**Hand-over after visit: trailer-mounted scrap balers**

The customer builds engine-driven balers whose press ram is reversed by one large valve. They want a pilot operated directional control valve, worked by one 12 V solenoid. We expect to sell 3,000 a year.

**Function**
- Pump running, no signal: P to B, A to T. With signal: P to A, B to T.
- Pump stopped: all four ports closed.
- Full shift with 8 bar at P above the return line.

**Hydraulics**
- Mineral oil, 180 bar at P, A and B; return line peaks of 90 bar.
- 170 L/min, losing at most 6 bar on each path.
- Reversal in 0.05 to 0.2 s at full pressure, so that the hoses aren't hammered.
- Some machines have a separate pilot supply or drain. Dealers must be able to convert the valve.

**Electrics**
- The battery sags to 11 V; the controller's output gives 3 A at most.
- Held on without time limit, or cycled every 2 s.
- Cable conduit, 1/2 NPT, from either end; a lamp that shows supply; an earth terminal.

**Service**
- A fitter must shift it by hand with the power off, with 50 N at most.
- A coil is changed in the field without losing oil or touching the wiring.

**Fit**
- Bolts to an ISO 4401-08 subplate. The pilot stage must sit on the ISO 4401-03 pattern, because dealers stock such valves.
- Room above the subplate: 300 long, 130 wide, 240 mm high. At most 15 kg, as one person lifts it.
- Outdoors, -20 to 60 °C, rain, dust and hosing down.

**Price:** middle of the market. Cost counts, but a stopped baler costs the customer more.

**Our means:** machining, grinding, assembly and a hydraulic test bench in house. Regular suppliers do iron and aluminium castings, forgings, presswork, sheet metal, plastics and rubber, springs, heat treatment, plating, coil winding and circuit boards.

## Design

## What the ram asks of the valve

I size the pressure parts for 207 bar, 15% above the customer's 180. The solenoid's tube and the pilot's end plug see only the return line, but get the same 207 bar in case that line is blocked.

At 170 L/min (2,833 cm³/s) a 20 mm port runs at 9 m/s. The ISO 4401-08 base fixes the ports in the order T, A, P, B, so the main spool lies along that row.

## Main spool: open wide, closed in the middle

The bore is 32 mm and the spool moves 9 mm each way. Each metering land overlaps its 15 mm gallery by 2 mm on both sides, which closes all ports at the centre. At full stroke 7 mm is open: 7 × π × 32 = 704 mm², or 4 m/s.

Two springs press washers against the bore's shoulders and centre the spool. Each gives 190 N at the centre and 410 N at full stroke. On the spool's 804 mm² end that is 5.1 bar, under the 8 bar allowed. The spool stops on the end cap's floor, not on a coil-bound spring.

## Getting oil from B back to T

T lies at the far end from B, so the return must cross the valve.

| Question | Chosen | Alternative | Why it loses |
|---|---|---|---|
| Return from B | Cored bridge over the galleries, about 250 mm², 11 m/s | 12 mm hole through the spool's 18 mm neck | 113 mm², 25 m/s: 2.7 bar of velocity head against 0.6 |
| Solenoid's direction | Along the main spool | Across it | It reaches 117.5 mm from the centre; half the width allowed is 65 |
| Solenoid's inside | Full of return oil | Dry, with a seal on the 4 mm push pin | 90 bar on 12.6 mm² pushes back with 113 N, more than the coil pulls |
| Coil current | 2.5 A for 0.1 s, then 1.4 A | 2.5 A throughout | 8.8 A/mm² without end, and 3.2 times the heat |
| Coil wiring | Two pins that plug into the conduit box | Leads to terminals | The box must be opened to change a coil |

## Pilot stage and shift time

The pilot spool is 12 mm in diameter and moves 3 mm. A spring of 20 to 34 N holds it against the solenoid's pole when there is no current, which gives P to B.

Crossing from end to end takes 804 mm² × 18 mm = 14.5 cm³ of oil. A 1.2 mm orifice passes about 160 cm³/s at 180 bar (0.7 × 1.13 mm² × 203 m/s), so a shift takes about 0.09 s. The orifice is an M6 plug under the pilot. For external supply it changes places with the plug in port X. For external drain the plug in port Y moves to the pilot's T drilling.

Four M5 screws hold the pilot. At 6 N m they clamp with about 24 kN (6 / (0.2 × 0.005) each). All four port seals at 207 bar push with 10.5 kN.

## A solenoid that may stay on

The winding has 650 turns of 0.6 mm wire, 3.9 ohms. Straight on 12 V it would draw 3.1 A cold, over the controller's 3 A. A driver board in the conduit box therefore regulates the current. Holding at 1.4 A is 4.95 A/mm² and 7.6 W cold.

I estimate a pull of about 50 N with a hot coil at 10.8 V and 54 N while holding, against the spring's 34 N at the end of its stroke. Both have to be tested.

The tube is a steel pole, a stainless gap ring and a steel core tube, brazed into one. Its wall is 3 mm. The weakest place is the thread relief, 20.4 mm outside and 16.5 inside: 99 MPa at 207 bar, in steel that yields at 235 as bought. The heat of brazing softens it, so its yield has to be measured afterwards. A brass shim of 0.5 mm keeps the armature from sticking to the pole.

A 4 mm plunger in the tube's end pushes the armature by hand, through a thin punch, as its end goes 2.5 mm into the guide. Return oil pushes it back with 1.26 N for each bar; on an 8 mm plunger it would be 5 N.

The plunger's O-ring lies in a recess at the guide's inner end, closed by a pressed-in brass washer, as a 4 mm plunger is too thin for a groove and a 4 mm bore too narrow to fit the ring through. A 1.5 mm cord could be left with about 6% of squeeze at the worst tolerances, and might spray oil at a fitter's hand. The 2 mm cord is squeezed 20%, and still 12% at the worst: a cord of 1.92 in a gap of 1.685 mm (recess 7.25, plunger 3.98 and 0.05 off centre).

## Pieces, materials and processes

At 3,000 a year, patterns, core boxes and simple moulds pay for themselves.

| Pieces | Material | Process | What it asks of the shape |
|---|---|---|---|
| Main and pilot bodies | Cast iron GJL-300 | Sand cast with cores, machined, honed, phosphated | Draft, fillets, core openings at the ends, 2.5 mm of stock on the main body's base and pad |
| Both spools | 16MnCr5 | Turned, case hardened, ground | Centre holes, sharp metering edges |
| End caps, end plug | 11SMnPb30 | Turned from hexagon bar | Hexagon left as the spanner head |
| Pole, core tube; gap ring | S235; stainless 304 | Turned, furnace brazed, bored in line | 4.5 mm laps with 0.04 mm of play |
| Armature | 11SMnPb30 | Turned, nickel plated | 0.04 mm coat, which keeps iron off iron |
| Centring washers | S235 | Stamped | One thickness |
| Bobbin, coil jacket | PPS-GF40 | Injection moulded, the jacket over the wound coil | Draft, a place for the gate |
| Coil case, end plate, flux ring | S235 | Turned, zinc plated | A rim to roll over |
| Conduit box, coil nut; lid | PA6-GF30; clear PSU | Injection moulded | Even walls; slides for the conduit ports |
| Box and lid gaskets | Nitrile sponge | Die cut | Feet on box and lid that limit the squeeze |

The box is plastic, so the earth wire goes to a brass post screwed into the pilot body. Bought parts are the O-rings, the port, selector, orifice and conduit plugs, screws, washers, spring pins, socket contacts, inserts and earth post. The springs are coiled to order.

## Order of assembly

1. Fit plugs, orifice and pins to the main body. Slide in the main spool, then washers, springs and caps from both ends.
2. Braze, bore and plate the tube while it is empty. Put in the armature with its shim and pin, then the guide with its O-rings, washer and plunger, and roll the tube's lip over.
3. Build the pilot and screw it down on its O-rings.
4. Press the sockets with their leads into the conduit box. Fit the gasket, box and earth post.
5. Slide on the coil, which plugs itself in, and tighten its nut.
6. Fit the driver board, plug in the leads and close the lid. Test.

## Check against the brief

The model that follows doesn't yet have the override's lever or the coil's fuse. Both hold up its release, as does the customer's answer on the subplate.

| Target | Verdict |
|---|---|
| 180 bar at P, A, B | To be tested. The end chamber's wall sees 53 MPa at 207 bar (73 mm outside, 48.4 inside). I estimate 80 to 110 MPa where the pilot supply drillings meet gallery P. Cycles of 2 s make ten million pulses in 5,600 hours, so the iron's fatigue has to be worked out, and the test run with pulsing pressure |
| 90 bar at T | To be tested, for the tube's rolled lip and brazed laps. Its thread relief sees 43 MPa |
| 6 bar loss at 170 L/min | To be tested; estimate 2.5 to 5 bar at 189 L/min |
| Reversal in 0.05 to 0.2 s | To be tested; 0.09 s worked out, plus the solenoid's own time |
| Full shift at 8 bar | Met: 5.1 bar, before friction |
| Port connections, closed centre | Met; a close-fitting spool still leaks slowly |
| Separate pilot supply or drain | Met, by moving plugs |
| 11 V, 3 A at most | The 2.5 A isn't shown until the driver's component values are checked, as the cold coil alone would draw 3.1 A; pull at low voltage to be tested |
| Held on at 60 °C, or 2 s cycles | To be tested; I estimate a winding at up to 120 °C. Cycling with the current on half the time is milder: 4.7 W mean against 7.6 W held |
| Conduit, lamp, earth | Met: 1/2-14 NPT at both ends, a lamp on the driver board under the clear lid, whose nameplate needs a window over it, an M4 earth post |
| Override at 50 N | **Missed above about 12 bar in the return line.** The spring takes 34 N, and each bar adds 1.26 N on the 4 mm plunger, before friction: 147 N at 90 bar. A 4:1 lever must work it: (34 + 113) / 4 = 37 N at 90 bar, before friction. Its pivot, its hold on the valve and a nose that follows the plunger into the guide have to be worked out. The lever has to come off for a coil change |
| Coil change | Lever and one nut, no oil lost, box closed. **Missed for room if the valve sits in the middle of its 300 mm:** to slide off, the coil needs 168 mm clear from the valve's centre. That takes all 36 mm of spare length at the coil's end. Can the customer set the subplate 18 mm off the middle and add a few millimetres of room, as 168 and 132 mm fill the 300 exactly? If not, coil and tube must get shorter, which costs pull |
| ISO 4401-08 and -03 | Met: ports, bolt holes and pins are drawn at the standards' places |
| 300 × 130 × 240 mm | Met without the lever: 264 × 117 × 210 mm above the subplate. The lever must be checked to stay within the room too |
| 15 kg | Met: 13 kg |
| Rain and hosing | To be tested; the outside joints have O-rings or gaskets, and the conduit ports taper threads. Dust round the plunger and shifting in thick oil at -20 °C need tests too. Phosphate and blackening alone let iron and steel rust outdoors: those pieces need paint or a zinc flake coat. Sunlight embrittles PSU, so the lid needs a UV-resistant coat or another clear plastic |
| Middle price | Not costed |

Three more weak spots remain. The coil must never be run without its driver, or it overheats and may start a fire. A one-shot thermal fuse in series with the winding must cut it off first, joined in and potted in a pocket of the jacket after moulding, as the melt would blow it. It has to be tested to outlast normal holding and to open in time with the coil straight on the battery; a blown one costs a coil. The driver's component values still need checking against its data sheet. The plunger's O-ring, which keeps oil off a fitter's hand, has to be tested at 90 bar and -20 °C.

design.py (build123d, millimetres) builds the pieces and their assembly, and ends with product, the parts list, where each made piece names the folder of its shop programs. Its other words: bodies: what moves as one, the first standing still; joins: how the copies of a body hold; joints: a tree, each at 0 in the pose drawn; after: joints that move first; stops: copies that meet at the end of a range; followers: pushed along until they touch; springs: their two ends; order: each copy with the way it comes from, and how far; show: about six seconds of the product at work; stands: false if it is held, hung or bolted down; mounted: what a wall, door or bench holds; part_of: the larger machine; in_place: wound, tied or threaded where it sits; yearly: how many are made in a year; spec: the ratings, loads, sizes and flows of such a product; harnesses: wires and cables with their ends, holds and runs, cut to length. Part 1 of 2:

FILE: design.py
"""Pilot operated directional control valve NG25 (D08): 207 bar, 189 L/min, one 12 V DC solenoid, conduit box.

Both spools lie along Y; the main body's origin is on its base, under the P gallery. Round pieces are drawn along their own Z.
"""
from collections import defaultdict, namedtuple
from functools import cache
from math import radians, tan

from build123d import *


Thread = namedtuple("Thread", "d pitch drill")
Seal = namedtuple("Seal", "bore cord seat depth")  # an O-ring and its recess
Port = namedtuple("Port", "thread seal spot tapped head high shank key")  # SAE J1926 port and plug; its cone is a chamfered bore
Spring = namedtuple("Spring", "wire outer coils free fitted")
M4, M5, M6 = Thread(4, 0.7, 3.3), Thread(5, 0.8, 4.2), Thread(6, 1, 5)
M20, M22, M48, NPT = Thread(20, 1, 19), Thread(22, 1, 21), Thread(48, 2, 46), Thread(20.35, 1.814, 18.25)
NPT_TAPER = 1 / 16  # 1/2-14 NPT, ASME B1.20.1: the taper tap opens it to 21.2 at the mouth; drawn parallel at the size of its inner end
SAE2 = Port(Thread(7.94, 1.058, 6.9), Seal(6.1, 1.63, 8.7, 2.2), 12.5, 9.5, 11.1, 2.8, 7.5, 3.2)  # 5/16-24
SAE4 = Port(Thread(11.11, 1.27, 9.85), Seal(8.9, 1.83, 11.8, 2.4), 21, 11.5, 14.3, 2.8, 9, 4.8)  # 7/16-20
SAE6 = Port(Thread(14.29, 1.411, 12.9), Seal(11.89, 1.98, 15, 2.6), 25, 12.7, 17.5, 2.8, 10, 6.35)  # 9/16-18
STOCK, DRAFT, EDGE_BREAK, LEAD_IN, LEAD_ANGLE, PRESS, PIN_PRESS = 2.5, 1, 0.4, 0.4, 30, 0.05, 0.02
SPOOL_PLAY = 0.012  # spools are graded and matched to their bores

# Base: ISO 4401-08 (NG25)
BOLTS = [(-46.05, -77), (-46.05, -23.8), (-46.05, 53.2), (46.05, 53.2), (46.05, 0), (46.05, -77)]
BOLT_D, BOLT_SPOT, BOLT_Z = 13.5, 21, 45
PORT_X, PITCH, PORT_D = 28.55, 23.8, 20
PORTS = {"T": (-PORT_X, -2 * PITCH), "A": (PORT_X, -PITCH), "P": (-PORT_X, 0), "B": (PORT_X, PITCH)}
X_PORT, Y_PORT = (26.95, -59.5), (-27.05, 35.7)
PINS, PIN_D, PIN_L, PIN_IN = [(-50.85, 17.5), (46.05, -47.6)], 6, 14, 9
BASE_SEAL, XY_SEAL = Seal(29.82, 2.62, 34.5, 2), Seal(13.94, 2.62, 19, 2)  # they clear subplate ports of 25 and 11.2

# Pad and pilot base: ISO 4401-03 (NG6)
PILOT_BOLTS = [(-15.5, -21.5), (-16.25, 19), (16.25, 19), (15.5, -21.5)]
PILOT_PORTS = {"T": (-10.4, 0), "A": (0, -8.8), "P": (10.4, 0), "B": (0, 8.7)}
PILOT_PIN, PILOT_PIN_D, PILOT_PIN_IN, PILOT_PIN_HOLE = (16.25, 11.5), 3, 5, 4
PILOT_BOLT_D, PILOT_BOLT_HEAD, PILOT_BOLT_IN, PILOT_SEAL = 5.5, 9.5, 11, Seal(9.25, 1.78, 12.7, 1.4)

# Main casting; the corners of outlines are (u, v, radius)
AXIS_Z, FOOT_Z, PAD_Z = 44, 46, 114
FOOT_W, FOOT_L, FOOT_Y = 117, 151, -11.9
BARREL_D, BARREL_Y = 73, 112
TOWER = [(32, -41.5, 9), (46, -30.5, 0), (46, -19, 0), (24.5, 0, 14), (46, 19, 0), (46, 30.5, 0), (32, 38.5, 9),  # ribs A and B, and their valley
         (11.5, 38.5, 8), (11.5, 78, 10), (-11.5, 78, 10), (-11.5, 44, 6),  # far spine
         (-37.5, 44, 7), (-37.5, -15, 10), (-35, -PITCH, 14), (-37, -39.5, 6),
         (-11.5, -39.5, 8), (-11.5, -78, 10), (11.5, -78, 10), (11.5, -41.5, 8)]
FLANK = [(-46, AXIS_Z, 0), (44, AXIS_Z, 0), (41, 74, 120), (30.5, 118, 0), (-46, 118, 0)]  # gives ribs A and B their flat faces, up to the pad
RIBS = [(-30, 0, 14.5, 6), (-31.5, 31, 9.5, 3.5)]  # P and Y: x, y, radius, lean
# Shoulders: section, y of the free end, y of the root, radius of the edge
T_SHOULDER = [(-41.5, AXIS_Z, 0), (0, AXIS_Z, 0), (0, 95, 0), (-18, 95, 16), (-40.5, 59, 25)], -62, -35, 8
X_SHOULDER = [(0, AXIS_Z, 0), (33, AXIS_Z, 0), (30, 92, 11), (0, 92, 0)], -74, -26, 3
X_SWELL = [(0, AXIS_Z, 0), (38, AXIS_Z, 0), (34.5, 89, 16), (0, 89, 0)], -66, -26, 10
BRIDGE_SHOULDER = [(-23, AXIS_Z, 0), (0, AXIS_Z, 0), (0, 95, 0), (-22, 95, 11)], 61, 30, 7

# Main stage inside
BORE_D, BORE_Y, STROKE, OVERLAP = 32, 74, 9, 2
GALLERIES, GALLERY_D, GALLERY_W = [k * PITCH for k in range(-2, 3)], 43, 12  # T, A, P, B, T as cored
EDGE_D, EDGE_W = 38, 15  # their machined metering edges
BRIDGE_X, BRIDGE_W, BRIDGE_Z, BRIDGE_H = -6.5, 19, 73, 17
CHANNEL_D, CHANNEL_Y, CHANNEL_Z, CHANNEL_KNEE, CHANNEL_END, CHANNEL_LEAN = 6.5, 66, 102, 83, 59, 30
PAD_PORT_D, SUPPLY_SEAT, DRAIN_SEAT, SELECTOR_L, SELECTOR_TAPPED = 7.5, 34, 16, 6, 10
ORIFICE_D = 1.2  # holds the pilot flow to 10 L/min: a shift takes 90 ms at 207 bar; for external supply it changes places with the plug in X
NECK_D, NECK_R, STEM_D, STEM_R, CENTRE_DEPTH = 18, 2, 22, 0.8, 2.5
END_LAND_Y, BALANCE_YS = 56, [PITCH - 4, PITCH, PITCH + 4, 60, 65, 70]
WASHER_D, WASHER_AF, WASHER_BORE, WASHER_T = 45.6, 41, 24, 3  # its corners ride in the chamber, and pilot oil passes its flats
CAP_SEAT_Y, CAP_SPOT, CAP_AF, CAP_H, CAP_IN, CAP_BORE, CAP_FLOOR = 110, 63, 54, 22, 17, 36, 7
CAP_SEAL = Seal(44.12, 2.62, 48.4, 4.2)
SPOOL_Y = CAP_SEAT_Y + CAP_FLOOR - STROKE
MAIN_SPRING = Spring(4, 34, 4, 48, SPOOL_Y + STROKE - BORE_Y - WASHER_T)  # 190 N, and 410 N (5.1 bar) at full stroke

# Plugged drillings: seat, port, depth drilled
NEAR, FAR, RIGHT, LEFT, UNDER = Rot(90, 0, 0), Rot(-90, 0, 0), Rot(0, 90, 0), Rot(0, -90, 0), Rot(180, 0, 0)
X_LINE, Y_LINE, GAUGE_X, GAUGE_Z = Vector(21, -70, 81.5), Vector(-25, 41, CHANNEL_Z), 55, 18.5
PLUGS = {"A": (Pos(GAUGE_X, -PITCH, GAUGE_Z) * RIGHT, SAE6, 21), "B": (Pos(GAUGE_X, PITCH, GAUGE_Z) * RIGHT, SAE6, 21),
         "P": (Pos(28.5, 0, 67) * RIGHT, SAE4, 18.5), "X": (Pos(X_LINE) * NEAR, SAE2, 16),
         "T": (Pos(-35, 0, CHANNEL_Z) * LEFT, SAE2, 24),
         "Y": (Pos(Y_LINE) * FAR, SAE2, 16)}
# Gun-drilled pilot lines: diameter, from, to
PILOT_LINES = [(4, (*X_PORT, 7), X_LINE + (0, 13, 0)), (4, X_LINE + (0, 8, 0), (*PILOT_PORTS["P"], X_LINE.Z)),
               (4, (*Y_PORT, 7), Y_LINE - (0, 13, 0)), (4, Y_LINE, (Y_LINE.X, 0, CHANNEL_Z))]

# Pilot valve
PILOT_W, PILOT_L, PILOT_H, PILOT_Z = 47, 76, 50, 23
# Its inside
PILOT_BORE, PILOT_BORE_Y, PILOT_STROKE, PILOT_OVERLAP, PILOT_PITCH = 12, 24, 3, 0.3, 9
PILOT_GALLERIES, PILOT_EDGE_D, PILOT_EDGE_W = [k * PILOT_PITCH for k in range(-2, 3)], 15, 5.4  # T, A, P, B, T as machined
TANK_CORE_Y, TANK_CORE_D, TANK_CORE_W, SUPPLY_CORE_W, PILOT_BRIDGE_R, VENT_R = 19, 18, 4, 3, 14.5, 8.2
PILOT_DRILLINGS, TANK_LEG_D, PILOT_GRIP = {"T": (7.5, 4), "A": (5.5, 16), "P": (5.5, 24), "B": (5.5, 16)}, 6, 41  # diameter, depth
PILOT_SPOOL_Y, PILOT_NECK, PILOT_NECK_R, PILOT_STEM, PILOT_GUIDE_Y = 26, 7.5, 1, 6.2, 20
PILOT_GROOVE, PILOT_BALANCE_YS = 0.5, [i * PILOT_PITCH + j * 2.1 for i in (1, -1) for j in (1, -1)]
NOSE_L, TUBE_SEAL = PILOT_L / 2 - PILOT_SPOOL_Y - PILOT_STROKE / 2, Seal(18, 2, 21.2, 2.8)
PILOT_SPRING, PILOT_WASHER_T = Spring(1.2, 11, 5, 19.5, 15), 1.6  # 20 N, and 34 N at full stroke
PILOT_SPRING_Y = PILOT_SPOOL_Y - PILOT_STROKE / 2 + PILOT_WASHER_T
PLUG_AF, PLUG_H, PLUG_BORE, PLUG_FLOOR = 24, 8, 13, PILOT_SPRING_Y + PILOT_SPRING.fitted - PILOT_L / 2

# Solenoid: z runs outward from the pilot's end face, y up
COIL_D, COIL_L, NUT_D, NUT_L, NUT_FACE, NUT_HOLE, PLUNGER_D, TUBE_END = 45, 54, 29.5, 25.5, 21.5, 14.5, 4, 75.5
BLOCK_W, BLOCK_L, BLOCK_Y, TURRET_W, TURRET_L, CONTACT_X, CONTACT_Y = 24, 27, 28.5, 6.4, 24.5, 4.8, 32
# Its inside
TUBE_D, TUBE_BORE = 22, 16  # with internal drain the tube sees port T: 67 MPa at 207 bar, a third of the gap ring's yield
SPIGOT_D, SPIGOT_PLAY, POLE_FLANGE, POLE_HOLE, SLOT_L, SLOT_W, SLOT_DEPTH = 19, 0.04, 28, 4.5, 16, 3, 1.5
POLE_Z, RING_Z, RING_L, LAP, TUBE_RELIEF, SHIM_D, SHIM_BORE, SHIM_T, SHIM_SLIT = 26, 24.5, 13.5, 4.5, 60.5, 8, 3.2, 0.5, 1.5
TUBE_ROOT, RELIEF_W, TUBE_LEAD = 20.4, 2, 2.4  # the nut's O-ring rides up 18 degree lead-ins onto the thread and onto the shank, ISO 3601-2
ARMATURE_Z, ARMATURE_L, OIL_HOLE, OIL_HOLE_R, PLUNGER_HEAD = POLE_Z + SHIM_T + PILOT_STROKE, 28, 3, 5.4, 2.5
ARMATURE_PLAY, ARMATURE_NICKEL = 0.08, 0.04  # the hard, non-magnetic coat keeps iron off iron
PUSH_D, PUSH_SPIGOT, PUSH_IN, SHIM_Z, PLUNGER_PLAY = 4, 3, 6, ARMATURE_Z - SHIM_T, 0.06
TUBE_FLOOR, PLUNGER_SEAL = ARMATURE_Z + ARMATURE_L + PLUNGER_HEAD, Seal(PLUNGER_D, 2, 7.2, 2.7)  # squeezed 20%, and 12% at the worst tolerances
SEAL_WASHER_D, SEAL_WASHER_BORE, SEAL_WASHER_T = 9, 4.4, 1.2
PLUNGER_SEAL_Z = TUBE_FLOOR + SEAL_WASHER_T + PLUNGER_SEAL.depth / 2
GUIDE_SEAL, GUIDE_SEAL_Z, GUIDE_NOSE, LIP_Z, LIP_T = Seal(14, 1.5, 16.5, 2), 62.5, 14, 72, 2.5
CASE_BORE, CASE_SEAT, CASE_LIP, PLATE_T, PLATE_RIM, POCKET_DEPTH = 40, 40.5, 0.8, 4, 1, 18
BOBBIN_BORE, BOBBIN_D, BOBBIN_R, GATE_FLAT, WINDING_D, WINDING_Z, LEAD_W, WRAP_D, WRAP_H = 22.5, 24.7, 0.6, 18, 37.5, (5.8, 49), 1, 3.4, 2
PULL_AMPS, HOLD_AMPS = 2.5, 1.4  # the driver on the lamp board pulls the armature in for 0.1 s, then holds it
TAB_W, TAB_Y, TAB_Z, TERMINAL_D, TERMINAL_L = 16, 25, 5.1, 4.2, 2.8  # on the bobbin's inner flange, flush with the floor of its slots
CONTACT_D, CONTACT_L, CONTACT_OUT, CONTACT_POINT = 2, 33, 11, 0.5
CONTACT_SEAL, COIL_SEAL, NUT_SEAL = Seal(CONTACT_D, 2, 7.5, 1.6), Seal(29, 1.5, 32, 1.2), Seal(TUBE_D, 1.5, 26.2, 1.2)
NUT_THREAD = (TUBE_RELIEF + RELIEF_W - COIL_L, LIP_Z - COIL_L)  # it starts 2 short of the tube's plain shank

# Conduit box, from its underside
BOX_W, BOX_L, BOX_H, BOX_R, BOX_WALL, BOX_FLOOR = 45.5, 75, 39, 4, 2.4, 2.4
NOTCH_X, NOTCH_Y, NOTCH_W, LID_SCREW_X, LID_SCREW_Y = 11, 20.25, 12, 17.5, 32
CONDUIT_Z, CONDUIT_Y, CONDUIT_D, SQUARE, SQUARE_T, CONDUIT_THREAD = 27, 66, 28.5, 31, 5, 14
LID_T, SKIRT_H, SKIRT_T, SKIRT_PLAY, SKIRT_DRAFT, GASKET_T, GASKET_GAP = 2.5, 6.5, 1.3, 0.4, 3, 1.5, 1
# Its inside
BOX_SCREWS, POSTS, POST_Z, EARTH = [(14, 5.5), (-14, -5.5)], [(14.5, -5.5), (-14.5, 5.5)], 18, (0, 28.5)
BOARD_W, BOARD_L, BOARD_T, EARTH_HOLE, EARTH_POST_H, BOX_SCREW_IN, EARTH_IN = 37, 20, 1.6, 9, 12, 9, 8.5
BOSS_CORE = [(6, 0), (5, BOX_H - 10)]
CONDUIT_CORE = [(NPT.drill - 0.6, BOX_L / 2 - 4), (NPT.drill + 0.1, CONDUIT_Y)]
END_FEET = [(i * 9.5, j * 31) for j in (-1, 1) for i in (-1, 1)]
BOX_FEET = [(place, 10) for place in BOX_SCREWS] + [(place, 6) for place in END_FEET]
PEGS, PEG_HOLE, PEG_PLAY, PEG_L = END_FEET[:2], 3.5, 0.15, 2.5  # they set the sockets to the coil
SOCKET_D, SOCKET_Z, SOCKET_L, SOCKET_BOSS, SOCKET_STOP, LEAD_HOLE = 4, -2, 10.5, 7.2, 2, 3  # z as on the solenoid
LID_FOOT = 5.2  # the feet of box and lid stop the squeeze of the gaskets
BOX_Z = PAD_Z + PILOT_H + GASKET_GAP
LID_Z = BOX_Z + BOX_H + GASKET_GAP
CONTACT_HEIGHT = PAD_Z + PILOT_Z + CONTACT_Y
LID_SCREWS = [(i * LID_SCREW_X, j * LID_SCREW_Y) for i in (-1, 1) for j in (-1, 1)]

UP, DOWN = (Align.CENTER, Align.CENTER, Align.MIN), (Align.CENTER, Align.CENTER, Align.MAX)
CUT = Mode.SUBTRACT


# ---- Features that several pieces share

def turned(profile):
    """A solid of revolution about Z through (diameter, z) points."""
    with BuildPart() as part:
        with BuildSketch(Plane.XZ):
            Polygon(*[(d / 2, z) for d, z in profile], align=None)
        revolve(axis=Axis.Z)
    return part.part


def shaft(profile):
    return turned([(0, profile[0][1]), *profile, (0, profile[-1][1])])


def ring(outer, bore, length, z=0):
    return turned([(bore, z), (outer, z), (outer, z + length), (bore, z + length)])


def rounded(corners):
    with BuildSketch() as sketch:
        Polygon(*[(u, v) for u, v, _ in corners], align=None)
        for u, v, radius in corners:
            if radius:
                fillet(sketch.vertices().sort_by_distance((u, v, 0))[0], radius)
    return sketch.sketch


def drafted(outline, z, height, angle=DRAFT):
    """The outline at z, narrowing as it is drawn out."""
    with BuildPart() as part:
        extrude(Pos(0, 0, z) * outline, height)
        draft([f for f in part.faces() if abs(f.normal_at().Z) < 0.5], Plane((0, 0, z), z_dir=(0, 0, height)), angle)
    return part.part


def rod(d, points, radius):
    """A round section bent through the points."""
    with BuildPart() as part:
        with BuildLine() as path:
            FilletPolyline(*points, radius=radius)
        with BuildSketch(Plane(points[0], z_dir=Vector(points[1]) - Vector(points[0]))):
            Circle(d / 2)
        sweep(path=path.wire())
    return part.part


def creases(part, where):
    """The sharp edges whose middles pass the test."""
    normals = defaultdict(list)
    for face in part.faces():
        for edge in face.edges():
            if where(edge @ 0.5):
                normals[edge].append(face.normal_at(edge @ 0.5))
    return [edge for edge, n in normals.items() if len(n) == 2 and n[0].get_angle(n[1]) > 4]


def at(places, z):
    return Locations(*[(x, y, z) for x, y in places])


def sink(d, depth):
    Cylinder(d / 2, depth, align=DOWN, mode=CUT)


def drill(d, depth):
    add(turned([(0, 0), (d, 0), (d, -depth), (0, -depth - d / 2 * tan(radians(20)))]), mode=CUT)


def tap(thread, depth):
    drill(thread.drill, depth + 4 * thread.pitch)
    sink(thread.d, depth)


def both_ends(half):
    return [(d, -z) for d, z in reversed(half)] + half


def spool_bore(d, end):
    length = LEAD_IN / tan(radians(LEAD_ANGLE))
    add(shaft(both_ends([(d, end - length), (d + 4 * LEAD_IN, end + length)])), mode=CUT)


def lead_in(seal):
    """The mouth of a seat is just wider than its O-ring."""
    return seal.bore + 2 * seal.cord + 0.2


def seal_seat(seal):
    CounterSinkHole(seal.seat / 2, lead_in(seal) / 2, seal.depth, 2 * LEAD_ANGLE)


# ---- Main stage

def shoulder(section, end, root, edge):
    way = 1 if end > root else -1
    with BuildPart() as part:
        with BuildSketch(Plane.XZ.offset(-root)):
            add(rounded(section))
        extrude(amount=abs(end - root) + 3, dir=(0, way, 0))
        split(bisect_by=Plane((0, end, AXIS_Z), z_dir=(0, -way, -0.03)))
        fillet([e for e in part.edges() if e.center().Z > FOOT_Z and abs((e % 0.5).Y) < 0.5], edge)
    return part.part


@cache
def main_pattern():
    """The casting's outside, parted at the spool's axis, with stock on base and pad."""
    parting = Plane.XY.offset(AXIS_Z)
    with BuildPart() as barrels:
        for end, root in ((NEAR, 46), (FAR, 28)):
            with Locations(Pos(0, 0, AXIS_Z) * end):
                add(turned([(0, root), (BARREL_D, root), (BARREL_D, BARREL_Y), (0, BARREL_Y + 3)]))
        fillet(creases(barrels, lambda p: abs(p.Y) > CAP_SEAT_Y), 1.5)
    with BuildPart() as ribs:
        for x, y, radius, lean in RIBS:
            with Locations(Location((x, y, AXIS_Z), (0, lean, 0))):
                Cylinder(radius, 2 * PAD_Z)
    with BuildPart() as foot:
        with BuildSketch(parting) as outline:
            with Locations((0, FOOT_Y)):
                RectangleRounded(FOOT_W, FOOT_L, 3)
        extrude(amount=-AXIS_Z - STOCK, taper=1.2)
        add(barrels.part.split(parting, Keep.BOTTOM))
        fillet(creases(foot, lambda p: 0 < p.Z < AXIS_Z - 1), 3)
        extrude(outline.sketch, FOOT_Z - AXIS_Z, taper=20)
    with BuildPart() as casting:
        def blend(radius):
            fillet(creases(casting, lambda p: AXIS_Z + 0.3 < p.Z < PAD_Z and abs(p.Y) < 100), radius)

        add([drafted(rounded(TOWER), AXIS_Z, 80, 1.2), ribs.part])
        with BuildSketch(Plane.XZ):
            add(rounded(FLANK))
        extrude(amount=BARREL_Y, both=True, mode=Mode.INTERSECT)
        split(bisect_by=Plane.XY.offset(PAD_Z + STOCK), keep=Keep.BOTTOM)
        blend(7)
        add([shoulder(*T_SHOULDER), shoulder(*X_SHOULDER), shoulder(*BRIDGE_SHOULDER)])
        blend(8)
        add(shoulder(*X_SWELL))
        blend(6)
        add(barrels.part.split(parting))
        blend(4)
        add(foot)
        fillet(creases(casting, lambda p: abs(p.Z - FOOT_Z) < 0.01 and abs(p.X) < 50 and abs(p.Y - FOOT_Y) < 74), 3)
    return casting.part


@cache
def main_core():
    """The cored oil ways, with their prints"""
    port_z, print_y = 22, BARREL_Y + 28
    chamber, throat, shoulder_y = M48.drill - 2 * STOCK, BORE_D - 2 * STOCK, BORE_Y + STOCK
    with BuildPart() as bridge:  # joins the two tank galleries
        with BuildSketch(Plane.YZ.offset(BRIDGE_X)):
            y, y_in, z, top = 2 * PITCH + 5.5, 2 * PITCH - 5.5, AXIS_Z, BRIDGE_Z + BRIDGE_H
            add(rounded([(y, z, 0), (y, top, 16), (-y, top, 16), (-y, z, 0),
                         (-y_in, z, 0), (-y_in, BRIDGE_Z, 10), (y_in, BRIDGE_Z, 10), (y_in, z, 0)]))
        extrude(amount=BRIDGE_W / 2, both=True)
        fillet(creases(bridge, lambda p: p.Z > FOOT_Z), 5)
    with BuildPart() as core:
        with Locations(Pos(0, 0, AXIS_Z) * FAR):
            add(shaft(both_ends([(throat, shoulder_y), (chamber, shoulder_y + 1), (chamber, print_y)])))
        for y in GALLERIES:
            with BuildPart() as gallery:
                with BuildSketch(Plane.XZ.offset(-y)):
                    with Locations((0, AXIS_Z)):
                        Circle(GALLERY_D / 2)
                    legs = [(x, port_z) for x, port_y in PORTS.values() if port_y == y]
                    for leg in legs + [(BRIDGE_X + 1, BRIDGE_Z - 9)] * (abs(y) > PITCH):
                        SlotArc(Edge.make_line((0, AXIS_Z), leg), 23)
                extrude(amount=GALLERY_W / 2, both=True)
                fillet(gallery.edges().filter_by(Plane.XZ), 2)
        for x, y in PORTS.values():
            with Locations((x, y, 0)):
                add(turned([(0, -20), (PORT_D - 2, -20), (PORT_D, -STOCK), (PORT_D, port_z + 3), (PORT_D - 10, port_z + 9), (0, port_z + 9)]))
        add(bridge)
        mouth_y = CHANNEL_Y + (CHANNEL_KNEE - CHANNEL_END) * tan(radians(CHANNEL_LEAN))
        for side, name in ((-1, "A"), (1, "B")):  # from the pad steeply into the end chambers, where their inner walls stiffen them
            y = PILOT_PORTS[name][1]
            add(rod(CHANNEL_D, [(0, y, PAD_Z + 10), (0, y, CHANNEL_Z), (0, side * CHANNEL_Y, CHANNEL_Z),
                                (0, side * CHANNEL_Y, CHANNEL_KNEE), (0, side * mouth_y, CHANNEL_END)], 6))
    return core.part


def make_main_body():
    with BuildPart() as body:
        add(main_pattern())
        split(bisect_by=Plane.XY)
        split(bisect_by=Plane.XY.offset(PAD_Z), keep=Keep.BOTTOM)
        add(main_core(), mode=CUT)
        with Locations(Pos(0, 0, AXIS_Z) * FAR):  # honed bore and metering edges
            spool_bore(BORE_D, BORE_Y)
            with Locations(*[(0, 0, y) for y in GALLERIES]):
                Cylinder(EDGE_D / 2, EDGE_W, mode=CUT)
        with Locations(*[Pos(0, 0, AXIS_Z) * end * Pos(0, 0, CAP_SEAT_Y) for end in (NEAR, FAR)]):
            Cylinder(CAP_SPOT / 2, 10, align=UP, mode=CUT)
            seal_seat(CAP_SEAL)
            sink(M48.d, CAP_IN + 4)
            sink(M48.drill, CAP_SEAT_Y - BORE_Y)
        with at(BOLTS, BOLT_Z):
            mouth = BOLT_D + 2 * EDGE_BREAK
            add(shaft([(mouth, -BOLT_Z), (BOLT_D, EDGE_BREAK - BOLT_Z), (BOLT_D, -EDGE_BREAK), (mouth, 0), (BOLT_SPOT, 0), (BOLT_SPOT, PAD_Z)]), mode=CUT)
        with at(PORTS.values(), 0), Locations(UNDER):
            sink(BASE_SEAL.seat, BASE_SEAL.depth)
        with at([X_PORT, Y_PORT], 0), Locations(UNDER):
            sink(XY_SEAL.seat, XY_SEAL.depth)
            tap(M6, XY_SEAL.depth + SELECTOR_TAPPED)
        with at(PINS, 0), Locations(UNDER):
            drill(PIN_D, PIN_IN)
        with at(PILOT_BOLTS, PAD_Z):
            tap(M5, PILOT_BOLT_IN)
        with at([PILOT_PIN], PAD_Z):
            drill(PILOT_PIN_HOLE, PILOT_PIN_HOLE)
        with at([PILOT_PORTS["A"], PILOT_PORTS["B"]], PAD_Z):
            drill(PAD_PORT_D, 5)
        for name, seat in (("P", SUPPLY_SEAT), ("T", DRAIN_SEAT)):  # the selector plugs go here for external supply and drain
            with at([PILOT_PORTS[name]], PAD_Z):
                drill(PAD_PORT_D, seat)
                drill(M6.drill, seat + 20)
                sink(M6.d, seat + SELECTOR_TAPPED)
        for seat, port, depth in PLUGS.values():
            with Locations(seat):
                Cylinder(port.spot / 2, 25, align=UP, mode=CUT)
                seal_seat(port.seal)
                sink(port.thread.d, port.tapped)
                drill(port.thread.drill, depth)
        for d, start, end in PILOT_LINES:
            with Locations(Plane(start, z_dir=Vector(start) - Vector(end))):
                drill(d, (Vector(start) - Vector(end)).length)
    return body.part


def spool_profile(d, neck, pitch, land, end_land, end):
    """Half a spool: the neck at P, a metering land, the neck at T and the end land."""
    a, b = pitch - land / 2, pitch + land / 2
    return [(neck, a), (d, a), (d, b), (neck, b), (neck, end_land), (d, end_land), (d, end - 0.5), (d - 1, end)]


def centre_hole(z):
    return [(2 * CENTRE_DEPTH * tan(radians(30)), z), (0, z - CENTRE_DEPTH)]


def neck_roots(spool, neck):
    return [edge for edge in spool.edges().filter_by(GeomType.CIRCLE) if abs(2 * edge.radius - neck) < 0.01]


MAIN_LANDS = spool_profile(BORE_D - SPOOL_PLAY, NECK_D, PITCH, EDGE_W + 2 * OVERLAP, END_LAND_Y, BORE_Y)
MAIN_STEM = [(STEM_D, BORE_Y), (STEM_D, SPOOL_Y - 1), (STEM_D - 2, SPOOL_Y)]


def make_main_spool():
    with BuildPart() as spool:
        add(turned(both_ends(MAIN_LANDS + MAIN_STEM + centre_hole(SPOOL_Y))))
        fillet(neck_roots(spool, NECK_D), NECK_R)
        fillet([edge for edge in neck_roots(spool, STEM_D) if abs(edge.center().Z) < BORE_Y + 1], STEM_R)
        with Locations(*[(0, 0, side * y) for y in BALANCE_YS for side in (-1, 1)]):  # balancing grooves
            add(ring(BORE_D, BORE_D - 1, 1, -0.5), mode=CUT)
    return spool.part


def plug_shank(thread, seal, length):
    """From the tip: chamfer, thread, and the neck that carries the O-ring."""
    return [(thread.d - 1.5 * thread.pitch, -length), (thread.d, 0.75 * thread.pitch - length),
            (thread.d, -seal.depth), (seal.bore, -seal.depth), (seal.bore, 0)]


def hexagon_bar(across_flats, length):
    with BuildPart() as bar:
        with BuildSketch():
            RegularPolygon(across_flats / 2, 6, major_radius=False)
        extrude(amount=length, both=True)
    return bar.part


CAP_HEAD = [(CAP_AF - 0.4, 0), (CAP_AF + 9.6, 5), (CAP_AF + 9.6, CAP_H - 2.3), (CAP_AF - 0.4, CAP_H)]


def make_end_cap():
    with BuildPart() as cap:
        add(shaft(plug_shank(M48, CAP_SEAL, CAP_IN) + CAP_HEAD))
        add(hexagon_bar(CAP_AF, CAP_H), mode=Mode.INTERSECT)
        with Locations((0, 0, CAP_FLOOR)):
            sink(CAP_BORE, CAP_FLOOR + CAP_IN)
    return cap.part


def make_centring_washer():
    with BuildPart() as washer:
        add(ring(WASHER_D, WASHER_BORE, WASHER_T))
        add(hexagon_bar(WASHER_AF, WASHER_T), mode=Mode.INTERSECT)
    return washer.part


def coil_spring(spring):
    return ring(spring.outer, spring.outer - 2 * spring.wire, spring.fitted)


def make_centring_spring():
    return coil_spring(MAIN_SPRING)


# ---- Pilot valve

@cache
def pilot_core():
    """Galleries P and T and the tank bridge, with the prints; A and B are cut from the solid"""
    root, top = PILOT_Z + TANK_CORE_D / 2 - 1, PILOT_Z + PILOT_BRIDGE_R
    with BuildPart() as core:
        with Locations(Pos(0, 0, PILOT_Z) * FAR):
            add(shaft(both_ends([(PILOT_BORE - 3, PILOT_BORE_Y + 1.5), (M20.drill - 3, PILOT_BORE_Y + 2), (M20.drill - 3, PILOT_L / 2 + 16)])))
            with Locations((0, 0, -TANK_CORE_Y), (0, 0, TANK_CORE_Y)):
                Cylinder(TANK_CORE_D / 2, TANK_CORE_W)
        with BuildSketch(Plane.XZ):  # reaches out to port P
            SlotArc(Edge.make_line((0, PILOT_Z), (PILOT_PORTS["P"][0] - 2, PILOT_Z)), PILOT_BORE - 2)
        extrude(amount=SUPPLY_CORE_W / 2, both=True)
        add(rod(6.5, [(0, -TANK_CORE_Y, root), (0, -TANK_CORE_Y, top), (0, TANK_CORE_Y, top), (0, TANK_CORE_Y, root)], 5))
    return core.part


def tank_leg_core():
    """A second, flat core from the bridge to port T: glued into the first, and printed through the base"""
    x, top = PILOT_PORTS["T"][0], PILOT_Z + PILOT_BRIDGE_R
    return rod(TANK_LEG_D, [(0, 0, top), (-PILOT_BRIDGE_R, 0, top), (-PILOT_BRIDGE_R, 0, 15), (x, 0, 7), (x, 0, -14)], 14)


def make_pilot_body():
    with BuildPart() as body:
        Box(PILOT_W, PILOT_L, PILOT_H, align=UP)
        chamfer(body.edges(), EDGE_BREAK)
        add([pilot_core(), tank_leg_core()], mode=CUT)
        with Locations(Pos(0, 0, PILOT_Z) * FAR):  # honed bore and metering edges
            spool_bore(PILOT_BORE, PILOT_BORE_Y)
            with Locations(*[(0, 0, y) for y in PILOT_GALLERIES]):
                Cylinder(PILOT_EDGE_D / 2, PILOT_EDGE_W, mode=CUT)
        for end in (NEAR, FAR):
            face = Pos(0, 0, PILOT_Z) * end * Pos(0, 0, PILOT_L / 2)
            with Locations(face):
                seal_seat(TUBE_SEAL)
                sink(M20.d, NOSE_L + 1.5)
                sink(M20.drill, PILOT_L / 2 - PILOT_BORE_Y)
            with Locations(Pos(0, 0, VENT_R) * face):  # vents the end chamber to tank
                drill(2, PILOT_L / 2 - 2 * PILOT_PITCH)
        with at(PILOT_PORTS.values(), 0), Locations(UNDER):
            sink(PILOT_SEAL.seat, PILOT_SEAL.depth)
        for name, (d, depth) in PILOT_DRILLINGS.items():
            with at([PILOT_PORTS[name]], 0), Locations(UNDER):
                drill(d, depth)
        with at([PILOT_PIN], 0), Locations(UNDER):
            drill(PILOT_PIN_D, PILOT_PIN_IN)
        with at(PILOT_BOLTS, PILOT_H):
            CounterBoreHole(PILOT_BOLT_D / 2, PILOT_BOLT_HEAD / 2, PILOT_H - PILOT_GRIP)
        with at(BOX_SCREWS, PILOT_H):
            tap(M5, BOX_SCREW_IN)
        with at(PEGS, PILOT_H):
            drill(PEG_HOLE, PEG_L + 0.5)
        with at([EARTH], PILOT_H):
            tap(M4, EARTH_IN)
    return body.part


PILOT_LANDS = spool_profile(PILOT_BORE - SPOOL_PLAY, PILOT_NECK, PILOT_PITCH, PILOT_EDGE_W + 2 * PILOT_OVERLAP, PILOT_GUIDE_Y, PILOT_SPOOL_Y)
PILOT_TAIL = [(PILOT_STEM, PILOT_SPOOL_Y), (PILOT_STEM, PILOT_SPOOL_Y + 7.5), (PILOT_STEM - 1, PILOT_SPOOL_Y + 8)]


def make_pilot_spool():
    with BuildPart() as spool:
        add(turned([(0, -PILOT_SPOOL_Y)] + both_ends(PILOT_LANDS) + PILOT_TAIL + centre_hole(PILOT_TAIL[-1][1])))
        fillet(neck_roots(spool, PILOT_NECK), PILOT_NECK_R)
        with Locations(*[(0, 0, y) for y in PILOT_BALANCE_YS]):  # balancing grooves, in the middle of each sealing length
            add(ring(PILOT_BORE, PILOT_BORE - 0.8, PILOT_GROOVE, -PILOT_GROOVE / 2), mode=CUT)
    return spool.part


def make_return_spring():
    return coil_spring(PILOT_SPRING)


PLUG_HEAD = [(PLUG_AF - 0.4, 0), (PLUG_AF + 4.6, 1.2), (PLUG_AF + 4.6, PLUG_H - 1.2), (PLUG_AF - 0.4, PLUG_H)]


def make_end_plug():
    with BuildPart() as plug:
        add(shaft(plug_shank(M20, TUBE_SEAL, NOSE_L) + PLUG_HEAD))
        add(hexagon_bar(PLUG_AF, NOSE_L), mode=Mode.INTERSECT)
        with Locations((0, 0, PLUG_FLOOR)):
            sink(PLUG_BORE, PLUG_FLOOR + NOSE_L)
    return plug.part


# ---- Solenoid

POLE_OUTSIDE = [(POLE_FLANGE, 0), (POLE_FLANGE, PLATE_T - 0.3), (TUBE_D, PLATE_T - 0.3), (TUBE_D, RING_Z),
                (SPIGOT_D - SPIGOT_PLAY, RING_Z), (SPIGOT_D - SPIGOT_PLAY, RING_Z + LAP - 0.3), (SPIGOT_D - 0.6, RING_Z + LAP)]
RING_INSIDE = [(SPIGOT_D, 0), (SPIGOT_D, LAP), (TUBE_BORE, LAP), (TUBE_BORE, RING_L - LAP), (SPIGOT_D, RING_L - LAP), (SPIGOT_D, RING_L)]
TUBE_SPIGOT = [(SPIGOT_D - 0.6, RING_Z + RING_L - LAP), (SPIGOT_D - SPIGOT_PLAY, RING_Z + RING_L - LAP + 0.3),
               (SPIGOT_D - SPIGOT_PLAY, RING_Z + RING_L), (TUBE_D, RING_Z + RING_L)]
TUBE_NECK = [(TUBE_D, TUBE_RELIEF - TUBE_LEAD), (TUBE_ROOT, TUBE_RELIEF), (TUBE_ROOT, TUBE_RELIEF + RELIEF_W), (TUBE_D, TUBE_RELIEF + RELIEF_W)]
TUBE_NOSE = [(TUBE_D, LIP_Z - TUBE_LEAD), (TUBE_ROOT, LIP_Z)]
TUBE_LIP = [(TUBE_ROOT, LIP_Z + 0.5), (GUIDE_NOSE + 3.5, LIP_Z + LIP_T)]
GUIDE_SHOULDER = [(GUIDE_SEAL.seat - 1, LIP_Z), (GUIDE_NOSE, LIP_Z), (GUIDE_NOSE, TUBE_END - 0.5), (GUIDE_NOSE - 1, TUBE_END)]
GUIDE_OUTSIDE = [(GUIDE_SEAL.seat - SPIGOT_PLAY, TUBE_FLOOR), (GUIDE_SEAL.seat - SPIGOT_PLAY, LIP_Z - 0.5), *GUIDE_SHOULDER]
ARMATURE_D = TUBE_BORE - ARMATURE_PLAY - 2 * ARMATURE_NICKEL
ARMATURE_OUTSIDE = [(ARMATURE_D - 0.6, 0), (ARMATURE_D, 0.3), (ARMATURE_D, ARMATURE_L - 0.5), (ARMATURE_D - 1, ARMATURE_L)]
PUSH_OUTSIDE = [(PUSH_D - 0.8, -NOSE_L), (PUSH_D, 0.4 - NOSE_L), (PUSH_D, SHIM_Z), (PUSH_SPIGOT + PIN_PRESS, SHIM_Z),
                (PUSH_SPIGOT + PIN_PRESS, ARMATURE_Z + PUSH_IN - 0.6), (PUSH_SPIGOT - 0.4, ARMATURE_Z + PUSH_IN)]
PLUNGER_OUTSIDE = [(11, TUBE_FLOOR - PLUNGER_HEAD), (11, TUBE_FLOOR), (PLUNGER_D, TUBE_FLOOR),
                   (PLUNGER_D, TUBE_END - 1), (PLUNGER_D - 1, TUBE_END + 0.5)]  # its tip leads it through the O-ring


def seal_groove(seal, z):
    add(ring(seal.seat, seal.bore, seal.depth, z - seal.depth / 2), mode=CUT)


def make_pole():
    with BuildPart() as pole:
        add(shaft(plug_shank(M20, TUBE_SEAL, NOSE_L) + POLE_OUTSIDE))
        Hole(POLE_HOLE / 2)
        with Locations((0, 0, POLE_Z)):  # the rim round the armature evens the pull over the stroke
            Cylinder(TUBE_BORE / 2, LAP, align=UP, mode=CUT)
        Box(PLUG_AF, COIL_D, 2 * COIL_L, mode=Mode.INTERSECT)  # spanner flats
        with BuildSketch(Plane.XY.offset(-NOSE_L)):  # lets oil into the tube while the spool rests on the nose
            SlotOverall(SLOT_L, SLOT_W)
        extrude(amount=SLOT_DEPTH, mode=CUT)
    return pole.part


def make_gap_ring():
    return turned([(TUBE_D, 0), *RING_INSIDE, (TUBE_D, RING_L)])


def make_core_tube():
    """Its lip is rolled over the plunger guide once the armature is in."""
    with BuildPart() as tube:
        add(shaft(TUBE_SPIGOT + TUBE_NECK + TUBE_NOSE + TUBE_LIP))
        Cylinder(TUBE_BORE / 2, TUBE_FLOOR, align=UP, mode=CUT)
        add(shaft([(GUIDE_SEAL.seat, TUBE_FLOOR), (GUIDE_SEAL.seat, LIP_Z - 0.5), *GUIDE_SHOULDER]), mode=CUT)
    return tube.part


def make_plunger_guide():
    with BuildPart() as guide:
        add(shaft(GUIDE_OUTSIDE))
        seal_groove(GUIDE_SEAL, GUIDE_SEAL_Z)
        with Locations(Pos(0, 0, TUBE_FLOOR) * UNDER):  # with a recess for the plunger's O-ring, and the seat of its washer
            Hole((PLUNGER_D + PLUNGER_PLAY) / 2)
            sink(PLUNGER_SEAL.seat, SEAL_WASHER_T + PLUNGER_SEAL.depth)
            sink(SEAL_WASHER_D, SEAL_WASHER_T)
    return guide.part


def make_seal_washer():
    """Pressed into the guide, where it keeps the plunger's O-ring in its recess."""
    return ring(SEAL_WASHER_D + PIN_PRESS, SEAL_WASHER_BORE, SEAL_WASHER_T)


def make_armature():
    with BuildPart() as armature:
        add(shaft(ARMATURE_OUTSIDE))
        with PolarLocations(OIL_HOLE_R, 2):
            Hole(OIL_HOLE / 2)
        with Locations(UNDER):
            drill(PUSH_SPIGOT - 0.2, PUSH_IN + 3)
            CounterSinkHole(PUSH_SPIGOT / 2, PUSH_SPIGOT / 2 + 0.15, PUSH_IN + 1, 90)
    return armature.part


def make_push_pin():
    """Pressed into the armature until its shoulder clamps the shim, which sets the pilot's stroke."""
    return shaft(PUSH_OUTSIDE)


def make_shim():
    """Keeps the armature off the pole, and lies inside its oil holes; the slit keeps the tube open to tank."""
    with BuildPart() as shim:
        add(ring(SHIM_D, SHIM_BORE, SHIM_T))
        Box(SHIM_D, SHIM_SLIT, SHIM_T, align=(Align.MIN, Align.CENTER, Align.MIN), mode=CUT)
    return shim.part


def make_override_plunger():
    with BuildPart() as plunger:
        add(shaft(PLUNGER_OUTSIDE))
        with Locations((0, 0, TUBE_END + 0.5)):  # dimple for the tool
            Cone(0, 1.2, 1.2, align=DOWN, mode=CUT)
    return plunger.part


def both_contacts(y=0, z=0):
    return Locations((-CONTACT_X, y, z), (CONTACT_X, y, z))


def make_winding():
    """The room that the wire fills: its ends run up two slots in the flange and are wrapped round the contacts."""
    low, high = WINDING_Z
    with BuildPart() as winding:
        add(turned([(WINDING_D, low), (WINDING_D, high), (BOBBIN_D, high - 0.15), (BOBBIN_D, low + 0.15)]))
        fillet(neck_roots(winding, BOBBIN_D), BOBBIN_R)
        with BuildSketch(Plane.XY.offset(TAB_Z)):
            with both_contacts():
                Trapezoid(LEAD_W + 0.8, CONTACT_Y - 1.3, 90.75, align=(Align.CENTER, Align.MIN))
            Circle(BOBBIN_D / 2 + LEAD_W, mode=CUT)
        extrude(amount=LEAD_W)
        with both_contacts(CONTACT_Y, TAB_Z):
            add(ring(WRAP_D, CONTACT_D, WRAP_H))
    return winding.part


BOBBIN_CORE = [(BOBBIN_BORE + 0.45, PLATE_T), (BOBBIN_BORE, COIL_L / 2), (BOBBIN_BORE + 0.45, COIL_L - PLATE_T)]


def make_bobbin():
    with BuildPart() as bobbin:
        add(turned([*BOBBIN_CORE, (WINDING_D, COIL_L - PLATE_T), (WINDING_D, PLATE_T)]))
        split(bisect_by=Plane.XZ.offset(GATE_FLAT), keep=Keep.BOTTOM)
        with BuildSketch(Plane.XY.offset(PLATE_T)):  # two arms reach out to the contacts
            Rectangle(TAB_W, TAB_Y, align=(Align.CENTER, Align.MIN))
            with both_contacts(CONTACT_Y):
                Circle(TERMINAL_D / 2)
                Rectangle(TERMINAL_D, CONTACT_Y, align=(Align.CENTER, Align.MAX))
            Circle(BOBBIN_D / 2, mode=CUT)
        extrude(amount=TAB_Z - PLATE_T)
        with both_contacts(CONTACT_Y, PLATE_T):  # the contacts are pressed through these bosses
            Cylinder(TERMINAL_D / 2, TERMINAL_L, align=DOWN)
            Hole((CONTACT_D - PIN_PRESS) / 2)
        add(make_winding(), mode=CUT)
    return bobbin.part


def make_coil_contact():
    with BuildPart() as contact:
        with Locations((0, CONTACT_Y, -CONTACT_OUT)):
            Cylinder(CONTACT_D / 2, CONTACT_L, align=UP)
        chamfer(contact.faces().filter_by(GeomType.PLANE).edges(), CONTACT_POINT)
    return contact.part


PLATE_OUTSIDE = [(CASE_SEAT - 0.4, 0), (CASE_SEAT + PRESS, 0.5), (CASE_SEAT + PRESS, PLATE_T - PLATE_RIM),
                 (COIL_D, PLATE_T - PLATE_RIM), (COIL_D, PLATE_T - 0.4), (COIL_D - 0.8, PLATE_T)]
FLUX_OUTSIDE = [(CASE_SEAT - 2 * CASE_LIP, 0), (CASE_SEAT + PRESS, CASE_LIP), (CASE_SEAT + PRESS, PLATE_T - 0.5), (CASE_SEAT - 0.4, PLATE_T)]
PLATE_BORE, FLUX_BORE = TUBE_D + 0.4, POLE_FLANGE + 0.4
FLUX_INSIDE = [(COIL_SEAL.seat, 0), (COIL_SEAL.seat, COIL_SEAL.depth), (FLUX_BORE, COIL_SEAL.depth), (FLUX_BORE, PLATE_T)]
CASE_WALL = [(COIL_D, COIL_L - PLATE_RIM), (CASE_SEAT, COIL_L - PLATE_RIM), (CASE_SEAT, COIL_L - PLATE_T), (CASE_BORE, COIL_L - PLATE_T),
             (CASE_BORE, PLATE_T), (CASE_SEAT, PLATE_T)]
ROLLED_RIM = [(CASE_SEAT, CASE_LIP), (CASE_SEAT - 2 * CASE_LIP, 0), (COIL_D - 2 * CASE_LIP, 0), (COIL_D, CASE_LIP)]


def case_notch():
    return Pos(0, COIL_D / 2) * Box(BLOCK_W, COIL_D / 2, BLOCK_L, align=UP, mode=Mode.PRIVATE)


def make_coil_case(rim=ROLLED_RIM):
    """Notched for the plug block; its rim is rolled over the flux ring."""
    with BuildPart() as case:
        add(turned(CASE_WALL + rim))
        add(case_notch(), mode=CUT)
    return case.part


def make_coil_end_plate():
    return turned([(PLATE_BORE, 0), *PLATE_OUTSIDE, (PLATE_BORE, PLATE_T)])


def make_flux_ring():
    return turned(FLUX_OUTSIDE + FLUX_INSIDE[::-1])


def make_coil_jacket():
    """Moulded into the closed case, which it fills round the winding; its block carries the contacts, which plug into the conduit box."""
    with BuildPart() as jacket:
        Cylinder(COIL_D / 2, BLOCK_L, align=UP)
        add(case_notch(), mode=Mode.INTERSECT)
        with BuildSketch():
            w = BLOCK_W / 2
            add(rounded([(w, 14, 0), (w - 0.7, BLOCK_Y, 2.5), (0.7 - w, BLOCK_Y, 2.5), (-w, 14, 0)]))
        extrude(amount=BLOCK_L, taper=DRAFT)
        with BuildSketch():
            with both_contacts(CONTACT_Y - 1.5):
                RectangleRounded(TURRET_W + 0.6, 9, 1.2)
        extrude(amount=TURRET_L, taper=DRAFT)
        with BuildSketch(Plane.XY.offset(BLOCK_L)):
            with Locations((0, BLOCK_Y - 6.8)):
                RectangleRounded(BLOCK_W - 6.5, 10, 2)
            Circle(COIL_D / 2, mode=CUT)
        extrude(amount=-POCKET_DEPTH, taper=DRAFT, mode=CUT)
        add(shaft(FLUX_OUTSIDE), mode=CUT)
        add(shaft([(CASE_BORE, PLATE_T), (CASE_BORE, COIL_L - PLATE_T)]))
        Cylinder(WINDING_D / 2, COIL_L, align=UP, mode=CUT)
        add([make_bobbin(), make_winding()], mode=CUT)
        with both_contacts():
            add(make_coil_contact(), mode=CUT)
    return jacket.part


# The cone at its mouth presses the O-ring onto both tube and coil
NUT_INSIDE = [(NUT_SEAL.seat, 0), (M22.d + 0.8, (NUT_SEAL.seat - M22.d - 0.8) / 2), (M22.d + 0.5, NUT_THREAD[0]),
              (M22.d, NUT_THREAD[0]), (M22.d, NUT_THREAD[1]), (17.5, NUT_L - 3), (NUT_HOLE, NUT_L - 3), (NUT_HOLE - 0.2, NUT_L)]


def make_coil_nut():
    with BuildPart() as nut:
        with BuildSketch(Plane.XY.offset(2.5)):  # eight grip flats
            RegularPolygon(NUT_D / 2 - 1, 8, major_radius=False, rotation=15)
        extrude(amount=11.5, taper=DRAFT)
        extrude(nut.faces().sort_by(Axis.Z)[-1], amount=11.5, taper=7)
        Cylinder(NUT_D / 2, 2.5, align=UP)
        add(shaft([(NUT_D, 0), (NUT_D - 0.4, 13), (NUT_D - 2.4, NUT_L - 4.5), (NUT_FACE, NUT_L)]), mode=Mode.INTERSECT)
        add(shaft(NUT_INSIDE), mode=CUT)
    return nut.part


# ---- Conduit box

def four_quarters(quarter):
    half = quarter + [(-x, y, r) for x, y, r in reversed(quarter)]
    return rounded(half + [(-x, -y, r) for x, y, r in half])


def box_outline(inset):
    """Four grooves leave the pilot's screws in reach."""
    x, waist, notch, r = BOX_W / 2 - inset, NOTCH_X - inset, NOTCH_W / 2 + inset, BOX_R - inset
    return four_quarters([(x, NOTCH_Y - notch, r), (waist, NOTCH_Y - notch, notch - 1), (waist, NOTCH_Y + notch, notch - 1),
                          (x, NOTCH_Y + notch, r), (x, BOX_L / 2 - inset, r)])


def box_room(inset):
    """The inside, which stops short of the four corner bosses."""
    waist, notch, boss = NOTCH_X - inset, NOTCH_W / 2 + inset, LID_SCREW_X - 2 - inset
    return four_quarters([(BOX_W / 2 - inset, NOTCH_Y - notch, 1.6), (waist, NOTCH_Y - notch, notch - 1), (waist, NOTCH_Y + 4, notch - 1),
                          (boss, NOTCH_Y + 8.5, 1.6), (boss, BOX_L / 2 - inset, 1.6)])


def gasket_stop(d):
    Cone(d / 2 - 0.1, d / 2, GASKET_GAP, align=DOWN)


# The funnel leads a contact in and seats its O-ring; the socket's back bears on a stop
SOCKET_BACK = SOCKET_Z - SOCKET_L
SOCKET_POCKET = [(CONTACT_SEAL.seat, 0), (SOCKET_D, (SOCKET_D - CONTACT_SEAL.seat) / 2), (SOCKET_D, SOCKET_BACK),
                 (LEAD_HOLE, SOCKET_BACK), (LEAD_HOLE, SOCKET_BACK - SOCKET_STOP - 1)]
SOCKET_PLACES = [Pos(x, -PILOT_L / 2, CONTACT_HEIGHT - BOX_Z) * NEAR for x in (-CONTACT_X, CONTACT_X)]

def box_hollow():
    """The room inside, less the two bosses for the sockets."""
    with BuildPart() as hollow:
        add(drafted(box_room(BOX_WALL), BOX_H, BOX_FLOOR - BOX_H))
        with BuildSketch():
            with both_contacts(-PILOT_L / 2):
                Rectangle(SOCKET_BOSS, SOCKET_STOP - SOCKET_BACK, align=(Align.CENTER, Align.MIN))
        extrude(amount=CONTACT_HEIGHT - BOX_Z + SOCKET_BOSS / 2, taper=DRAFT, mode=CUT)
    return hollow.part


def box_moulding():
    with BuildPart() as boss:
        with BuildSketch(Plane.XY.offset(CONDUIT_Z)):
            with Locations((0, CONDUIT_Y - SQUARE_T / 2)):
                Rectangle(SQUARE, SQUARE_T)
        extrude(amount=SQUARE / 2, both=True, taper=DRAFT)
        fillet(creases(boss, lambda p: abs(p.X) > 10 and abs(p.Z - CONDUIT_Z) > 10), 2.5)
        with Locations(Pos(0, 0, CONDUIT_Z) * FAR):
            add(shaft([(CONDUIT_D, BOX_L / 2 - 1), (CONDUIT_D, CONDUIT_Y - 1)]))
        with Locations((0, 0, BOX_H)):  # room for the lid
            Box(BOX_W, BOX_L + 3.4, LID_T, align=UP, mode=CUT)
    with BuildPart() as box:
        add([drafted(box_outline(0), CONDUIT_Z, height) for height in (BOX_H - CONDUIT_Z, -CONDUIT_Z)])
        with PolarLocations(0, 2):
            add(boss)
        add(box_hollow(), mode=CUT)
        with Locations(*[Pos(0, 0, CONDUIT_Z) * end for end in (NEAR, FAR)]):
            add(shaft(CONDUIT_CORE), mode=CUT)
        with at(LID_SCREWS, BOX_H):
            sink(4, 8)
        with at(LID_SCREWS, 0):  # the bosses are cored from below
            add(shaft(BOSS_CORE), mode=CUT)
        with at(POSTS, POST_Z):
            Cone(3.4, 3.1, POST_Z - BOX_FLOOR, align=DOWN)
            Cone(1.1, 1.25, POST_Z - BOX_FLOOR - 1, align=DOWN, mode=CUT)
        for place, d in BOX_FEET:
            with Locations(place):
                gasket_stop(d)
        with at(PEGS, -GASKET_GAP):
            add(shaft([(PEG_HOLE - 1, -PEG_L), (PEG_HOLE - PEG_PLAY, 0.8 - PEG_L), (PEG_HOLE - PEG_PLAY, 0)]))
        with at(BOX_SCREWS, BOX_FLOOR):
            sink(5.5, BOX_FLOOR + GASKET_GAP)
        with at([EARTH], BOX_FLOOR):
            sink(EARTH_HOLE, BOX_FLOOR)
        with Locations(*SOCKET_PLACES):
            add(shaft(SOCKET_POCKET), mode=CUT)
    return box.part


def make_conduit_box():
    with BuildPart() as box:
        add(box_moulding())
        with Locations(*[Pos(0, 0, CONDUIT_Z) * end * Pos(0, 0, CONDUIT_Y) for end in (NEAR, FAR)]):
            tap(NPT, CONDUIT_THREAD)
    return box.part


def make_lid():
    with BuildPart() as lid:
        add(drafted(box_outline(-SKIRT_T - SKIRT_PLAY), -SKIRT_H, SKIRT_H + LID_T, SKIRT_DRAFT))
        fillet(lid.edges().group_by(Axis.Z)[-1], 0.8)
        add(drafted(box_outline(-SKIRT_PLAY), -SKIRT_H, SKIRT_H, SKIRT_DRAFT), mode=CUT)
        with BuildSketch(Plane.XZ):  # the skirt clears the conduit necks
            Trapezoid(CONDUIT_D, SKIRT_H, 50, align=(Align.CENTER, Align.MAX))
        with Locations((0, BOX_L / 2), (0, -BOX_L / 2)):
            add(extrude(amount=2, both=True, mode=Mode.PRIVATE), mode=CUT)
        with BuildSketch(Plane.XY.offset(LID_T)):  # recess for the nameplate
            RectangleRounded(BOX_W - 4, 24, 2)
            RectangleRounded(17, BOX_L - 6, 2)
        extrude(amount=-0.3, mode=CUT)
        with at(LID_SCREWS, 0):
            gasket_stop(LID_FOOT)
            Hole(1.7)
    return lid.part


def make_lid_gasket():
    with BuildPart() as gasket:
        with BuildSketch():
            add(box_outline(0.2))
            add(box_room(3.3), mode=CUT)
            with Locations(*LID_SCREWS):
                Circle(LID_FOOT / 2 + 0.1, mode=CUT)
        extrude(amount=GASKET_T)
    return gasket.part


def make_box_gasket():
    with BuildPart() as gasket:
        with BuildSketch():
            add(box_outline(0.5))
            for place, d in BOX_FEET:
                with Locations(place):
                    Circle(d / 2 + 0.1, mode=CUT)
            with Locations(EARTH):
                Circle(EARTH_HOLE / 2, mode=CUT)
        extrude(amount=GASKET_T)
    return gasket.part


def make_lamp_board():
    with BuildPart() as board:
        with BuildSketch():
            Rectangle(BOARD_W, BOARD_L)
            with Locations(*POSTS):
                Circle(1.6, mode=CUT)
        extrude(amount=BOARD_T)
    return board.part


# ---- Bought parts

def make_o_ring(seal):
    with BuildPart() as o_ring:
        Torus((seal.bore + seal.cord) / 2, seal.cord / 2)
    return o_ring.part


def make_socket_screw(profile, key, depth):
    with BuildPart() as screw:
        add(shaft(profile))
        with Locations((0, 0, profile[-1][1])):
            add(hexagon_bar(key, depth), mode=CUT)
    return screw.part
